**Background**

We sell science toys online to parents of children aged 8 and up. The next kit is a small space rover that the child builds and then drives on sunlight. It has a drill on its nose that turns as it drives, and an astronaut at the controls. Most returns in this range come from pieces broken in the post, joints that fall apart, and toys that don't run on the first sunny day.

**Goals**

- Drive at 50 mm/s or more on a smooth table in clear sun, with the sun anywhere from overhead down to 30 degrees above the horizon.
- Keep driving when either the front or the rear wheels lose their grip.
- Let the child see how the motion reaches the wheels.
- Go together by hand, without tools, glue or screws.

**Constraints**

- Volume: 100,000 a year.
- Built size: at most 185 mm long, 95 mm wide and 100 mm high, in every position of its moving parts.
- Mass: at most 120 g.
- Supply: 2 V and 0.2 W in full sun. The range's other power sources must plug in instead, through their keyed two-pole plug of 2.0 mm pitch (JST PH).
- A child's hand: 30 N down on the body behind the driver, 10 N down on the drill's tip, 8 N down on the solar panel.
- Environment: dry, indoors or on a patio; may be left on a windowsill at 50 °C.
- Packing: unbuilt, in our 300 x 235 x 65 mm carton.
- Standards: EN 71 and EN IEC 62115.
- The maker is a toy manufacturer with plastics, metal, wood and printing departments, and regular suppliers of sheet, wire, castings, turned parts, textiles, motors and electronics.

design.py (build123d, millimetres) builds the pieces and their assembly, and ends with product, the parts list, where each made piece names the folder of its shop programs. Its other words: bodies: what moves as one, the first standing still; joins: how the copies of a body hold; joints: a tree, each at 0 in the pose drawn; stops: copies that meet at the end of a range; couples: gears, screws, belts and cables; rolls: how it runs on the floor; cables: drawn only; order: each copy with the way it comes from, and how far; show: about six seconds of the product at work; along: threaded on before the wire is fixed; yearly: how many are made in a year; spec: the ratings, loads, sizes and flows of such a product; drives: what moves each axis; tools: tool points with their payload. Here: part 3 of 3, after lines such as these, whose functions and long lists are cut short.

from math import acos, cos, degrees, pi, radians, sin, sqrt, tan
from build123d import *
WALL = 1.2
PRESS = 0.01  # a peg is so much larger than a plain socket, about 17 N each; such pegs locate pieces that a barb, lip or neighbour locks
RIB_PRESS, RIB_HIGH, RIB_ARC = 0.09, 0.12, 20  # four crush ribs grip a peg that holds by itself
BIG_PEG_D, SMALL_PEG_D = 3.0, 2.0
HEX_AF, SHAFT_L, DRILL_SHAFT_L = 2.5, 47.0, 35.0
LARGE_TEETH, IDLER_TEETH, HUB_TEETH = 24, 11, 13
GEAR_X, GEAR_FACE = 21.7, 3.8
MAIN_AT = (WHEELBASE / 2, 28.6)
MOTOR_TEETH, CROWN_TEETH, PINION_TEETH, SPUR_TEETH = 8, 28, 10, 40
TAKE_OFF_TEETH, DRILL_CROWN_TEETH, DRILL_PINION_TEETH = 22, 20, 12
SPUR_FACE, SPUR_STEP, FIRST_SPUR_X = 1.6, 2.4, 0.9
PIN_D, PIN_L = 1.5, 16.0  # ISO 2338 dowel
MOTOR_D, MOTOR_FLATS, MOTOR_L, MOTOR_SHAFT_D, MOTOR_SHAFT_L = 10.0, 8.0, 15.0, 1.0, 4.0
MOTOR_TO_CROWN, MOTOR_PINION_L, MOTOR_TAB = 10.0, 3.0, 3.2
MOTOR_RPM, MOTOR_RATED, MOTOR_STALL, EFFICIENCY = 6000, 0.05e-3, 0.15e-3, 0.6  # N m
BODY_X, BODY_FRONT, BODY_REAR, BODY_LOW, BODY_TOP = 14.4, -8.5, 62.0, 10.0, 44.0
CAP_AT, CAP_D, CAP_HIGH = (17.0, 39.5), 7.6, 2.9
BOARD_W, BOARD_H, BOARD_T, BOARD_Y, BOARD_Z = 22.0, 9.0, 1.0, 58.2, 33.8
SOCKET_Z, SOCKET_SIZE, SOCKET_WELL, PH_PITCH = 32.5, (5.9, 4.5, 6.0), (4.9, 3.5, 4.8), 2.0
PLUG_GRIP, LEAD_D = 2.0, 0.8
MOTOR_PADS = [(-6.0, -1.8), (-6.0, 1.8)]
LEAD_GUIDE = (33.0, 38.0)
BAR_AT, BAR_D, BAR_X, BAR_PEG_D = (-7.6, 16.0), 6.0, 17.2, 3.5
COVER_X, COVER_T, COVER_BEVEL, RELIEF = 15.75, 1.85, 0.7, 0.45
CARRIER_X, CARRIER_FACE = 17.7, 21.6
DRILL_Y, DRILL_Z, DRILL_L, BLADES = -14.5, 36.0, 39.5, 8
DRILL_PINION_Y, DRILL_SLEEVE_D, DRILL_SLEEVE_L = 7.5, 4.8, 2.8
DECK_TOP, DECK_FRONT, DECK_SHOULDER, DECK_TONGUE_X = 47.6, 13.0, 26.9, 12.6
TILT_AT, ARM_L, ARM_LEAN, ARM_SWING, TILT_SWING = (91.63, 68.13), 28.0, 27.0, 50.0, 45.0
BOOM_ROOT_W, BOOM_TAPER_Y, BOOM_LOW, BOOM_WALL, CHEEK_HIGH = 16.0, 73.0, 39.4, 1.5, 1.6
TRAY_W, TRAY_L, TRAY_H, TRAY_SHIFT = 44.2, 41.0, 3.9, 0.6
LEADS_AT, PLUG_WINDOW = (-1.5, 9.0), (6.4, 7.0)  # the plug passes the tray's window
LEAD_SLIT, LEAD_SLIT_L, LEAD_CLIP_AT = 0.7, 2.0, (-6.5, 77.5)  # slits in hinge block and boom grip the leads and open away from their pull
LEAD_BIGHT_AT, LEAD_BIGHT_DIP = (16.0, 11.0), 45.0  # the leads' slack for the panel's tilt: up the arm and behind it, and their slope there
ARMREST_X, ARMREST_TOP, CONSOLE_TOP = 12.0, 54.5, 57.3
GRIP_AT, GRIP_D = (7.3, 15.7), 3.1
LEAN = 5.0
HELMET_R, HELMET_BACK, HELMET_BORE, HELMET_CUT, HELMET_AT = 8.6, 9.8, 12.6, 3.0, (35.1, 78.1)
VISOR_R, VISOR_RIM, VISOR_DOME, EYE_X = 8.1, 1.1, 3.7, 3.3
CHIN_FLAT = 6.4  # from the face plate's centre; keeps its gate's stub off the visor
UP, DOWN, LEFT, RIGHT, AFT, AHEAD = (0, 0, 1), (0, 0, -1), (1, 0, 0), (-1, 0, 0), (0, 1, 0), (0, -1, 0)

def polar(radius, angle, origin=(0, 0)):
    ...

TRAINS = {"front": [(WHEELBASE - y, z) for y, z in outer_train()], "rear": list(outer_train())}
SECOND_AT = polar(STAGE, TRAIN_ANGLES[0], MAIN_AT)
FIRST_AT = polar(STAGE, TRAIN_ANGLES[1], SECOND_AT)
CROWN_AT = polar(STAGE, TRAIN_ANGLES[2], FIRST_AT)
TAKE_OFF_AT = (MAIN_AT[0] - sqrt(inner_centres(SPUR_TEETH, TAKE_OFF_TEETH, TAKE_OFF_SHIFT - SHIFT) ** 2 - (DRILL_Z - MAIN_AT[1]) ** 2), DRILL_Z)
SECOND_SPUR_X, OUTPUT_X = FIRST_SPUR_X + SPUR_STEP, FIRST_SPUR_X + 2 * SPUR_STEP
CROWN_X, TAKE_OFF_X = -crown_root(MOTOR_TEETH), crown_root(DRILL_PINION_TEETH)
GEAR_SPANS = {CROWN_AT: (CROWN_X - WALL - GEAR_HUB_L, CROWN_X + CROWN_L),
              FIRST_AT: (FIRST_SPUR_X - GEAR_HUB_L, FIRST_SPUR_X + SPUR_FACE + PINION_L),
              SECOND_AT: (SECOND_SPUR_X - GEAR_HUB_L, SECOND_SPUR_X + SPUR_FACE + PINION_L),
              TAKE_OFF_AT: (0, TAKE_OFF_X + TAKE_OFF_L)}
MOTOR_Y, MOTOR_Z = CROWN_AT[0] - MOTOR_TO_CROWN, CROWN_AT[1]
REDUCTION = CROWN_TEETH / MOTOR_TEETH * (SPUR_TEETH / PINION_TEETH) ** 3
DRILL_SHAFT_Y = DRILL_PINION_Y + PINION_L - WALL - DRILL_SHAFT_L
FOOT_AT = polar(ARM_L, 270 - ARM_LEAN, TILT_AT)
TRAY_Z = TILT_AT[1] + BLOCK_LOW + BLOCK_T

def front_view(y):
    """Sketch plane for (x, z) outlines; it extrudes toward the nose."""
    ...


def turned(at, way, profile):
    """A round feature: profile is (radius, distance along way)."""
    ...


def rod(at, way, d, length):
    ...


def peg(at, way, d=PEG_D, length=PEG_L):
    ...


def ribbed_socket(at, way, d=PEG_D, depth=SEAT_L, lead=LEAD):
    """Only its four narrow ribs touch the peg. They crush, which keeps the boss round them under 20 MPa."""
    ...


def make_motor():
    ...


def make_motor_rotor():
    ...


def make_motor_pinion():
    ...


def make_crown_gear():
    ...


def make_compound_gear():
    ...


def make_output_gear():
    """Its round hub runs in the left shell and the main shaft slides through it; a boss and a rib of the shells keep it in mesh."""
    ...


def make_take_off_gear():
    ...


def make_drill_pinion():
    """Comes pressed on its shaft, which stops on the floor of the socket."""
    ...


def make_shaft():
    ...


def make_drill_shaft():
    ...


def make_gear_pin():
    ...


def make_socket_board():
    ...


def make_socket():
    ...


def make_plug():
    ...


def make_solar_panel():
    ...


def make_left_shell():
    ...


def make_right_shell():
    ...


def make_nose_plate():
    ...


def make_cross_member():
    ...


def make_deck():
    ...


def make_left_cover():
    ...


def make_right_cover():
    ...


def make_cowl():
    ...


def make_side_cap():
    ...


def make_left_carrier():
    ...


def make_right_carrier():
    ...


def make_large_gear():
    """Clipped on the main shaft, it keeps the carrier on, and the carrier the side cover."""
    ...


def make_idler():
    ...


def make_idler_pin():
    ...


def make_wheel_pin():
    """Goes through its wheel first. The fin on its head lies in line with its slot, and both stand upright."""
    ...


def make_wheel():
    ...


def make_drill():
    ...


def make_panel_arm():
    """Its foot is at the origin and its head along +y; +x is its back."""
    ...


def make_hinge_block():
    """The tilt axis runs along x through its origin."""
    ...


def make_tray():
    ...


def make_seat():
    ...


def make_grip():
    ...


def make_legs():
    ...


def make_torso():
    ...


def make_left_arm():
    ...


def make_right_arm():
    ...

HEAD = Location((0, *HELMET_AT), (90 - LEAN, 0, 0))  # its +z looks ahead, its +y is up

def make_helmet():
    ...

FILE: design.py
def dome(r, z0, z1, low):
    """Half section of a spherical cap from z0 to z1, on a cylinder that starts at low."""
    with BuildSketch(Plane.XZ) as section:
        with BuildLine():
            Polyline((0, z1), (0, low), (r, low), (r, z0))
            TangentArc((0, z1), (r, z0), tangent=(1, 0))
        make_face()
    return section.sketch


def make_face_plate():
    r = HELMET_BORE / 2
    with BuildPart() as face:
        revolve(dome(r + 0.4, 0.6, 2.3, 0), Axis.Z)
        split(bisect_by=front_view(-CHIN_FLAT), keep=Keep.BOTTOM)
        add(peg((0, 0, 0), DOWN, HELMET_BORE + RIB_PRESS - PRESS, 2.4))
        add(rod((0, 0, 0.2), DOWN, HELMET_BORE - 2 * WALL, 3), mode=Mode.SUBTRACT)
        for s in (-1, 1):
            add(ribbed_socket((s * EYE_X, 0, 2.6), DOWN, SMALL_PEG_D), mode=Mode.SUBTRACT)
    return face.part


def make_visor():
    top = VISOR_RIM + VISOR_DOME
    with BuildPart() as visor:
        add(turned((0, 0, 0), UP, [(VISOR_R, 0), (VISOR_R, VISOR_RIM - 0.3), (VISOR_R - 0.3, VISOR_RIM)]))
        revolve(dome(VISOR_R - 0.5, VISOR_RIM, top, 0), Axis.Z)
        revolve(dome(VISOR_R - 1.3, 0.7, top - WALL, 0), Axis.Z, mode=Mode.SUBTRACT)
        for s in (-1, 1):
            add(peg((s * EYE_X, 0, top - 1.6), DOWN, SMALL_PEG_D, top - 1.8))
    return visor.part


# Tooth positions

def meshed(turn, at, count, other_at, other_count):
    """The turn of a gear at other_at whose gaps meet the teeth of the gear at `at`."""
    line = Vector(1, 0).get_signed_angle(Vector(*other_at) - Vector(*at), Vector(UP))
    return line + 180 + (180 - (turn - line) * count) / other_count


def across(x, at, turn=0, way=1):
    """Place of a round piece whose axis runs across the rover."""
    return Plane((x, *at), x_dir=(0, *polar(1, turn)), z_dir=(way, 0, 0)).location


def lengthwise(y, z, turn=0, way=1):
    u, v = polar(1, turn)
    return Plane((0, y, z), x_dir=(u, 0, v), z_dir=(0, way, 0)).location


def nearest(turn, count, wanted, period):
    """Of the turns at which a gear meshes, the one that brings a pattern of that period nearest to the wanted turn."""
    turns = [(turn + 360 * k / count) % 360 for k in range(count)]
    return min(turns, key=lambda a: abs((a - wanted + period / 2) % period - period / 2))


def drill_turn(take_off_turn):
    """The least turn of the drill at which its pinion meshes with the take-off gear's crown."""
    pitch = 360 / DRILL_PINION_TEETH
    return ((180 - (take_off_turn - 180) * DRILL_CROWN_TEETH) / DRILL_PINION_TEETH + pitch / 2) % pitch - pitch / 2


def train_turns(upper, lower, wheel):
    first = meshed(0, MAIN_AT, LARGE_TEETH, upper, IDLER_TEETH)
    second = meshed(first, upper, IDLER_TEETH, lower, IDLER_TEETH)
    third = meshed(second, lower, IDLER_TEETH, wheel, HUB_TEETH)
    level = 0 if wheel[0] else 55
    return first, second, nearest(third, HUB_TEETH, level, 120)


SECOND_TURN = meshed(0, MAIN_AT, SPUR_TEETH, SECOND_AT, PINION_TEETH)
FIRST_TURN = meshed(SECOND_TURN, SECOND_AT, SPUR_TEETH, FIRST_AT, PINION_TEETH)
CROWN_TURN = meshed(FIRST_TURN, FIRST_AT, SPUR_TEETH, CROWN_AT, PINION_TEETH)
MOTOR_TURN = 180 - (180 - (CROWN_TURN - 180) * CROWN_TEETH) / MOTOR_TEETH
TAKE_OFF_TURN = min([meshed(0, MAIN_AT, SPUR_TEETH, TAKE_OFF_AT, TAKE_OFF_TEETH) + 360 * k / TAKE_OFF_TEETH for k in range(TAKE_OFF_TEETH)],
                    key=lambda turn: abs(drill_turn(turn)))
DRILL_TURN = drill_turn(TAKE_OFF_TURN)
SIDES = {"left": 1, "right": -1}
CORNERS = [(side, end) for side in SIDES for end in TRAINS]
OUTER = [(SIDES[side], TRAINS[end], train_turns(*TRAINS[end])) for side, end in CORNERS]
BOARD = Location((0, BOARD_Y, BOARD_Z), (-90, 0, 0))
PLUG_Y = BOARD_Y + BOARD_T + SOCKET_SIZE[2]

if __name__ == "__main__":
    gear_pin, compound_gear, large_gear, side_cap, grip = make_gear_pin(), make_compound_gear(), make_large_gear(), make_side_cap(), make_grip()
    idler, idler_pin, wheel, wheel_pin = make_idler(), make_idler_pin(), make_wheel(), make_wheel_pin()
    assembly = Compound(children=[
        Location() * make_right_shell(),  # Right shell-1
        Location() * make_left_shell(),  # Left shell-1
        Location((0, MOTOR_Y, MOTOR_Z), (-90, 0, 0)) * make_motor(),  # Motor-1
        Location((0, MOTOR_Y, MOTOR_Z), (-90, 0, 0)) * make_motor_rotor(),  # Motor rotor-1
        lengthwise(MOTOR_Y + MOTOR_SHAFT_L - MOTOR_PINION_L, MOTOR_Z, MOTOR_TURN) * make_motor_pinion(),  # Motor pinion-1
        *[across((sum(span) - PIN_L) / 2, at) * gear_pin for at, span in GEAR_SPANS.items()],  # Gear pin
        across(CROWN_X, CROWN_AT, CROWN_TURN) * make_crown_gear(),  # Crown gear-1
        across(FIRST_SPUR_X, FIRST_AT, FIRST_TURN) * compound_gear,  # Compound gear-1
        across(SECOND_SPUR_X, SECOND_AT, SECOND_TURN) * compound_gear,  # Compound gear-2
        across(OUTPUT_X, MAIN_AT) * make_output_gear(),  # Output gear-1
        across(-SHAFT_L / 2, MAIN_AT) * make_shaft(),  # Shaft-1
        across(TAKE_OFF_X, TAKE_OFF_AT, TAKE_OFF_TURN, -1) * make_take_off_gear(),  # Take-off gear-1
        lengthwise(DRILL_PINION_Y, DRILL_Z, DRILL_TURN) * make_drill_pinion(),  # Drill pinion-1
        lengthwise(DRILL_SHAFT_Y, DRILL_Z, DRILL_TURN) * make_drill_shaft(),  # Drill shaft-1
        lengthwise(DRILL_Y, DRILL_Z, DRILL_TURN, -1) * make_drill(),  # Drill-1
        BOARD * make_socket_board(),  # Socket board-1
        Location((0, BOARD_Y + BOARD_T, SOCKET_Z), (-90, 0, 0)) * make_socket(),  # Socket-1
        Location((0, PLUG_Y, SOCKET_Z), (-90, 0, 0)) * make_plug(),  # Plug-1
        Location() * make_nose_plate(),  # Nose plate-1
        Location((0, *BAR_AT)) * make_cross_member(),  # Cross member-1
        Location() * make_deck(),  # Deck-1
        Location() * make_left_cover(),  # Left cover-1
        Location() * make_right_cover(),  # Right cover-1
        Location() * make_cowl(),  # Cowl-1
        *[across(s * COVER_X, CAP_AT, 0, s) * side_cap for s in SIDES.values()],  # Side cap
        Location() * make_left_carrier(),  # Left carrier-1
        Location() * make_right_carrier(),  # Right carrier-1
        *[across(s * GEAR_X, MAIN_AT, 0, s) * large_gear for s in SIDES.values()],  # Large gear
        *[across(s * GEAR_X, train[k], turns[k], s) * idler for s, train, turns in OUTER for k in (0, 1)],  # Idler
        *[across(s * CARRIER_FACE, train[k], 90 - 90 * k, s) * idler_pin for s, train, turns in OUTER for k in (0, 1)],  # Idler pin
        *[across(s * GEAR_X, train[2], turns[2], s) * wheel for s, train, turns in OUTER],  # Wheel
        *[across(s * CARRIER_FACE, train[2], 0, s) * wheel_pin for s, train, turns in OUTER],  # Wheel pin
        across(0, FOOT_AT, -ARM_LEAN) * make_panel_arm(),  # Panel arm-1
        Location((0, *TILT_AT)) * make_hinge_block(),  # Hinge block-1
        Location((0, TILT_AT[0] + TRAY_SHIFT, TRAY_Z)) * make_tray(),  # Tray-1
        Location((0, TILT_AT[0] + TRAY_SHIFT, TRAY_Z + WALL)) * make_solar_panel(),  # Solar panel-1
        Location() * make_seat(),  # Seat-1
        *[Location((s * GRIP_AT[0], GRIP_AT[1], CONSOLE_TOP)) * grip for s in SIDES.values()],  # Grip
        Location() * make_legs(),  # Legs-1
        Location() * make_torso(),  # Torso-1
        Location() * make_left_arm(),  # Left arm-1
        Location() * make_right_arm(),  # Right arm-1
        HEAD * make_helmet(),  # Helmet-1
        HEAD * Location((0, 0, HELMET_CUT)) * make_face_plate(),  # Face plate-1
        HEAD * Location((0, 0, HELMET_CUT)) * make_visor(),  # Visor-1
    ])

GREY, DARK, WHITE, AMBER = "#77777d plastic", "#45474d plastic", "#ececee plastic", "translucent #e8781c plastic"

ACETAL = "acetal (POM)"
MADE = [("ABS", GREY, ["Right shell", "Left shell", "Nose plate", "Deck", "Side cap", "Drill", "Panel arm", "Hinge block", "Tray"]),
        ("ABS", DARK, ["Cross member"]),
        ("ABS", WHITE, ["Left carrier", "Right carrier", "Seat", "Grip", "Legs", "Torso", "Left arm", "Right arm", "Helmet"]),
        ("ABS", "#e8781c plastic", ["Face plate"]),
        ("PC", AMBER, ["Left cover", "Right cover", "Cowl"]),
        ("PC", "clear orange", ["Visor", "Wheel"]),  # the gears show through the wheels
        (ACETAL, WHITE, ["Motor pinion", "Crown gear", "Compound gear", "Output gear", "Take-off gear", "Drill pinion", "Large gear", "Idler", "Idler pin"]),
        (ACETAL, DARK, ["Wheel pin"]),
        ("steel C45", "nickel", ["Shaft", "Drill shaft"]),  # unleaded, as a toy's bare metal must be
        ("FR4", "green", ["Socket board"])]
MOTOR = "brushed solar motor M20 with knurled shaft, 2 V 60 mA, 6000 rpm"


def hinge(name, at, axis=LEFT, on="frame", **more):
    return {"name": name, "type": "hinge", "on": on, "moves": name, "at": at, "axis": axis, **more}


def geared(follows, drive, ratio, follower, driver):
    return {"follows": follows, "drive": drive, "ratio": ratio, "between": [follower, driver]}


def put(copies, way, travel):
    return {"put": [copies] if isinstance(copies, str) else copies, "from": way, "travel": travel}


def first(copy):
    return {"put": [copy]}


def outer_gears(k, side, end):
    """Body, copy, centre and pin of the upper idler, lower idler and wheel at one corner."""
    upper, lower, wheel = TRAINS[end]
    return [(f"{side} {end} upper idler", f"Idler-{2 * k + 1}", upper, f"Idler pin-{2 * k + 1}"),
            (f"{side} {end} lower idler", f"Idler-{2 * k + 2}", lower, f"Idler pin-{2 * k + 2}"),
            (f"{side} {end} wheel", f"Wheel-{k + 1}", wheel, f"Wheel pin-{k + 1}")]


def outer_couples(side, gears):
    names = ["main shaft", *[gear[0] for gear in gears]]
    copies = [f"Large gear-{1 + (side == 'right')}", *[gear[1] for gear in gears]]
    counts = [LARGE_TEETH, IDLER_TEETH, IDLER_TEETH, HUB_TEETH]
    return [geared(names[n + 1], names[n], -counts[n] / counts[n + 1], copies[n + 1], copies[n]) for n in range(3)]


def flank_steps(k, side):
    way, gears = (SIDES[side], 0, 0), [gear for at, train in RUNNING if at == side for gear in train]
    pinned = [({"group": name, "steps": [first(copy), put(pin, way, 28)]}, put(f"@{name}", way, 25)) for name, copy, _, pin in gears]
    return [put(f"{side.title()} cover-1", way, 10), put(f"{side.title()} carrier-1", way, 12),
            *[step for steps in pinned for step in steps], put(f"Large gear-{k}", way, 25)]


def motor_lead(pad, tab, lane, finish):
    """From the board, through the guide and over the gear bosses, to a tab of the motor."""
    x, z, tab_y = pad[0], BOARD_Z - pad[1], MOTOR_Y - MOTOR_L - 1.5
    guide_z, loop_x = LEAD_GUIDE[1] + lane * 0.55, -7.3 - lane * 0.1
    return {"d": LEAD_D, "finish": finish, "through": [
        ["frame", [x, BOARD_Y, z], AHEAD], ["frame", [loop_x, 43, guide_z], AHEAD], ["frame", [loop_x, LEAD_GUIDE[0], guide_z], AHEAD],
        ["frame", [loop_x, 21, 30.5 + lane], [0, -1, -0.6]], ["frame", [loop_x, 10, 26.8 + lane], [0, -1, -0.6]],
        ["frame", [-4, 6, 22.2 + 0.7 * tab], [1, 0, -0.8]], ["frame", [0, tab_y, MOTOR_Z + tab], AFT]]}


def panel_lead(s, finish):
    """From a pad of the panel, through its slit, down the arm's back with slack for both hinges, through the boom's clip, to the plug."""
    x, y, pole = LEADS_AT[0] + s * PH_PITCH / 2, TILT_AT[0] + LEADS_AT[1], s * PH_PITCH / 2
    clip_x, clip_y = LEAD_CLIP_AT[0] + pole, LEAD_CLIP_AT[1]
    up_arm, behind_arm = LEAD_BIGHT_AT
    dip = polar(1, 180 + LEAD_BIGHT_DIP)
    return {"d": LEAD_D, "finish": finish, "through": [
        ["panel", [x, y, TRAY_Z + WALL - 0.4], DOWN], ["panel", [x, y, TILT_AT[1] + 1.5], DOWN],
        ["panel arm", [x - 3.2, *polar(behind_arm, -ARM_LEAN, polar(up_arm, 90 - ARM_LEAN, FOOT_AT))], [-0.15, *dip]],
        ["frame", [clip_x, clip_y + 2, FOOT_AT[1] + 5], [0, *dip]],
        ["frame", [clip_x, clip_y, FOOT_AT[1] + 1], DOWN], ["frame", [clip_x, clip_y, FOOT_AT[1] - BOOM_WALL - 1], DOWN],
        ["frame", [pole, PLUG_Y + PLUG_GRIP + 1, SOCKET_Z], AHEAD], ["frame", [pole, PLUG_Y + PLUG_GRIP - 1, SOCKET_Z], AHEAD]]}


RUNNING = [(side, outer_gears(k, side, end)) for k, (side, end) in enumerate(CORNERS)]
SHELLS = ["Left shell-1", "Right shell-1"]
PRESSED = [("Left shell-1", "Right shell-1"), ("Motor pinion-1", "Motor rotor-1"), ("Drill pinion-1", "Drill shaft-1"), ("Drill-1", "Drill shaft-1"),
           ("Plug-1", "Socket-1"),  # held by its contacts and a friction lock
           *[(part, half) for part in ("Nose plate-1", "Deck-1") for half in SHELLS],
           *[(part, f"{side.title()} shell-1") for side in SIDES for part in (f"{side.title()} cover-1", f"{side.title()} carrier-1")],
           *[("Cross member-1", f"{side.title()} carrier-1") for side in SIDES],
           ("Tray-1", "Hinge block-1"),
           ("Grip-1", "Seat-1"), ("Grip-2", "Seat-1"), ("Legs-1", "Seat-1"), ("Torso-1", "Legs-1"),
           ("Left arm-1", "Torso-1"), ("Right arm-1", "Torso-1"), ("Helmet-1", "Torso-1"), ("Face plate-1", "Helmet-1"), ("Visor-1", "Face plate-1")]
SNAPPED = [("Large gear-1", "Shaft-1"), ("Large gear-2", "Shaft-1"), ("Solar panel-1", "Tray-1"), ("Seat-1", "Deck-1"),
           *[(f"Side cap-{k + 1}", half) for k, half in enumerate(SHELLS)],
           *[(pin, f"{side.title()} carrier-1") for side, gears in RUNNING for *_, pin in gears]]
LOOK, ALONG_ARM = [0, *polar(1, 180 - LEAN)], [0, *polar(1, 90 - ARM_LEAN)]

product = {
    "name": "Solar drill rover",
    "yearly": 100000,
    "pieces": {
        **{name: {"folder": name.lower().replace(" ", "_").replace("-", "_"), "material": material, "finish": finish} for material, finish, names in MADE for name in names},
        "Motor": {"bought": MOTOR, "finish": "zinc steel", "material": "steel", "grams": 3.0},
        "Motor rotor": {"bought": MOTOR, "finish": "steel", "material": "steel", "grams": 1.2},
        "Solar panel": {"bought": "resin-coated solar panel 2 V 100 mA, 41.5 x 38", "finish": "#2c3878 plastic", "material": "FR4", "grams": 6.0},
        "Socket": {"bought": "JST PH header B2B-PH-K, 2 A", "finish": WHITE, "material": "PA6", "grams": 0.1},  # PA66 with brass pins
        "Plug": {"bought": "JST PH plug PHR-2, 2 A", "finish": WHITE, "material": "PA6", "grams": 0.1},  # PA66 with crimped contacts
        "Gear pin": {"bought": "ISO2338 1.5x16"},
    },
    "bodies": {
        "frame": SHELLS,
        "main shaft": ["Shaft-1", "Output gear-1", "Large gear-1", "Large gear-2"],
        "second gear": ["Compound gear-2"], "first gear": ["Compound gear-1"], "crown": ["Crown gear-1"],
        "rotor": ["Motor rotor-1", "Motor pinion-1"],
        "take-off": ["Take-off gear-1"], "drill": ["Drill shaft-1", "Drill pinion-1", "Drill-1"],
        **{name: [copy] for _, gears in RUNNING for name, copy, *_ in gears},
        "panel arm": ["Panel arm-1"], "panel": ["Hinge block-1", "Tray-1", "Solar panel-1"],
    },
    "joins": [*[[*pair, "press"] for pair in PRESSED], *[[*pair, "snap"] for pair in SNAPPED], ["Socket-1", "Socket board-1", "solder"]],
    "joints": [
        hinge("main shaft", [0, *MAIN_AT]), hinge("second gear", [SECOND_SPUR_X, *SECOND_AT]), hinge("first gear", [FIRST_SPUR_X, *FIRST_AT]),
        hinge("crown", [CROWN_X, *CROWN_AT]), hinge("rotor", [0, MOTOR_Y, MOTOR_Z], AFT),
        hinge("take-off", [TAKE_OFF_X, *TAKE_OFF_AT]), hinge("drill", [0, DRILL_Y, DRILL_Z], AFT),
        *[hinge(name, [SIDES[side] * (GEAR_X + GEAR_FACE / 2), *at]) for side, gears in RUNNING for name, _, at, _ in gears],
        hinge("panel arm", [0, *FOOT_AT], range=[0, ARM_SWING], after={"panel": -TILT_SWING}, holds_by=["Deck-1", "Panel arm-1"]),
        hinge("panel", [0, *TILT_AT], on="panel arm", range=[-TILT_SWING, TILT_SWING], holds_by=["Hinge block-1", "Panel arm-1"]),
    ],
    "stops": [*[{"joint": "panel arm", "at": at, "between": ["Panel arm-1", "Deck-1"]} for at in (0, ARM_SWING)],
              *[{"joint": "panel", "at": at, "between": ["Hinge block-1", "Panel arm-1"]} for at in (-TILT_SWING, TILT_SWING)]],
    "couples": [
        geared("second gear", "main shaft", -SPUR_TEETH / PINION_TEETH, "Compound gear-2", "Output gear-1"),
        geared("first gear", "second gear", -SPUR_TEETH / PINION_TEETH, "Compound gear-1", "Compound gear-2"),
        geared("crown", "first gear", -SPUR_TEETH / PINION_TEETH, "Crown gear-1", "Compound gear-1"),
        geared("rotor", "crown", -CROWN_TEETH / MOTOR_TEETH, "Motor pinion-1", "Crown gear-1"),
        geared("take-off", "main shaft", -SPUR_TEETH / TAKE_OFF_TEETH, "Take-off gear-1", "Output gear-1"),
        geared("drill", "take-off", DRILL_CROWN_TEETH / DRILL_PINION_TEETH, "Drill pinion-1", "Take-off gear-1"),
        *[couple for side, gears in RUNNING for couple in outer_couples(side, gears)],
    ],
    # The one motor also turns the wheels and the drill, through the couples above.
    "drives": [{"joint": "main shaft", "by": ["Motor-1", "Motor rotor-1"], "rated": MOTOR_RATED * REDUCTION * EFFICIENCY,
                "peak": MOTOR_STALL * REDUCTION * EFFICIENCY, "speed": 6 * MOTOR_RPM / REDUCTION, "brake": False}],
    "tools": [{"on": "Drill-1", "at": [0, DRILL_Y - DRILL_L, DRILL_Z], "payload_kg": 0}],  # the drill only spins; it cuts and lifts nothing
    "rolls": {"along": AHEAD, "wheels": [list(gears[2][:2]) for _, gears in RUNNING], "driven_by": "left rear wheel"},
    # One rail: the panel gives 2 V and up to 100 mA through its two 30 AWG leads to the keyed plug (2 A).
    # There is no switch, controller, brake or sensor: shade or the pulled plug stops the rover.
    "cables": [panel_lead(1, "red plastic"), panel_lead(-1, "black plastic"),
               motor_lead(MOTOR_PADS[0], MOTOR_TAB, 1, "red plastic"), motor_lead(MOTOR_PADS[1], -MOTOR_TAB, -1, "black plastic")],
    "order": [
        first("Right shell-1"),
        put([f"Gear pin-{k + 1}" for k in range(len(GEAR_SPANS))], LEFT, 20),
        put("Crown gear-1", LEFT, 20),
        {"group": "motor", "steps": [{"put": ["Motor-1", "Motor rotor-1"]}, put("Motor pinion-1", AFT, 6)]},
        put("@motor", LEFT, 20),
        put("Compound gear-1", LEFT, 20), put("Compound gear-2", LEFT, 20),
        {"group": "spindle", "steps": [first("Drill shaft-1"), put("Drill pinion-1", AFT, 8)]},
        put("@spindle", LEFT, 20), put("Take-off gear-1", LEFT, 20),
        put("Shaft-1", LEFT, 40), put("Output gear-1", LEFT, 22),
        {"group": "board", "steps": [first("Socket board-1"), put("Socket-1", AFT, 6)]},
        put("@board", LEFT, 25),
        put("Left shell-1", LEFT, 30),
        put("Nose plate-1", AHEAD, 30), put("Deck-1", UP, 12),
        put("Drill-1", AHEAD, 20),
        *flank_steps(2, "right"), put("Cross member-1", LEFT, 45), *flank_steps(1, "left"),
        put("Seat-1", UP, 12), put(["Grip-1", "Grip-2"], UP, 10), put("Legs-1", UP, 15),
        {"group": "astronaut", "steps": [first("Torso-1"), put("Left arm-1", LEFT, 6), put("Right arm-1", RIGHT, 6), put("Helmet-1", UP, 6),
                                         put("Face plate-1", LOOK, 6), put("Visor-1", LOOK, 6)]},
        put("@astronaut", UP, 18),
        put("Cowl-1", UP, 50), put("Side cap-1", LEFT, 10), put("Side cap-2", RIGHT, 10),
        put("Panel arm-1", ALONG_ARM, 12),
        {"group": "panel", "steps": [first("Tray-1"), put("Solar panel-1", UP, 8), put("Hinge block-1", DOWN, 6)]},  # the plug goes through the tray first
        put("@panel", ALONG_ARM, 10),
        put("Plug-1", AFT, 8),
    ],
    "show": [{"move": {"panel": -35}, "seconds": 0.7}, {"move": {"panel arm": 35}, "seconds": 0.7}, {"move": {"panel": -10, "panel arm": 30}, "seconds": 0.6},
             {"move": {"main shaft": -560}, "seconds": 3.5, "steady": True}, {"move": {"panel": 0, "panel arm": 0}, "seconds": 0.7}],
    "spec": {"grams": 99, "volts": 2, "watts": 0.2,
             "loads": [{"on": "Deck-1", "newtons": 30, "way": DOWN, "at": [0, BODY_REAR - 15, DECK_TOP]},
                       {"on": "Drill-1", "newtons": 10, "way": DOWN, "at": [0, DRILL_Y - DRILL_L + 1, DRILL_Z]},
                       {"on": "Hinge block-1", "newtons": 8, "way": DOWN, "at": [0, TILT_AT[0], TRAY_Z]}]},
}
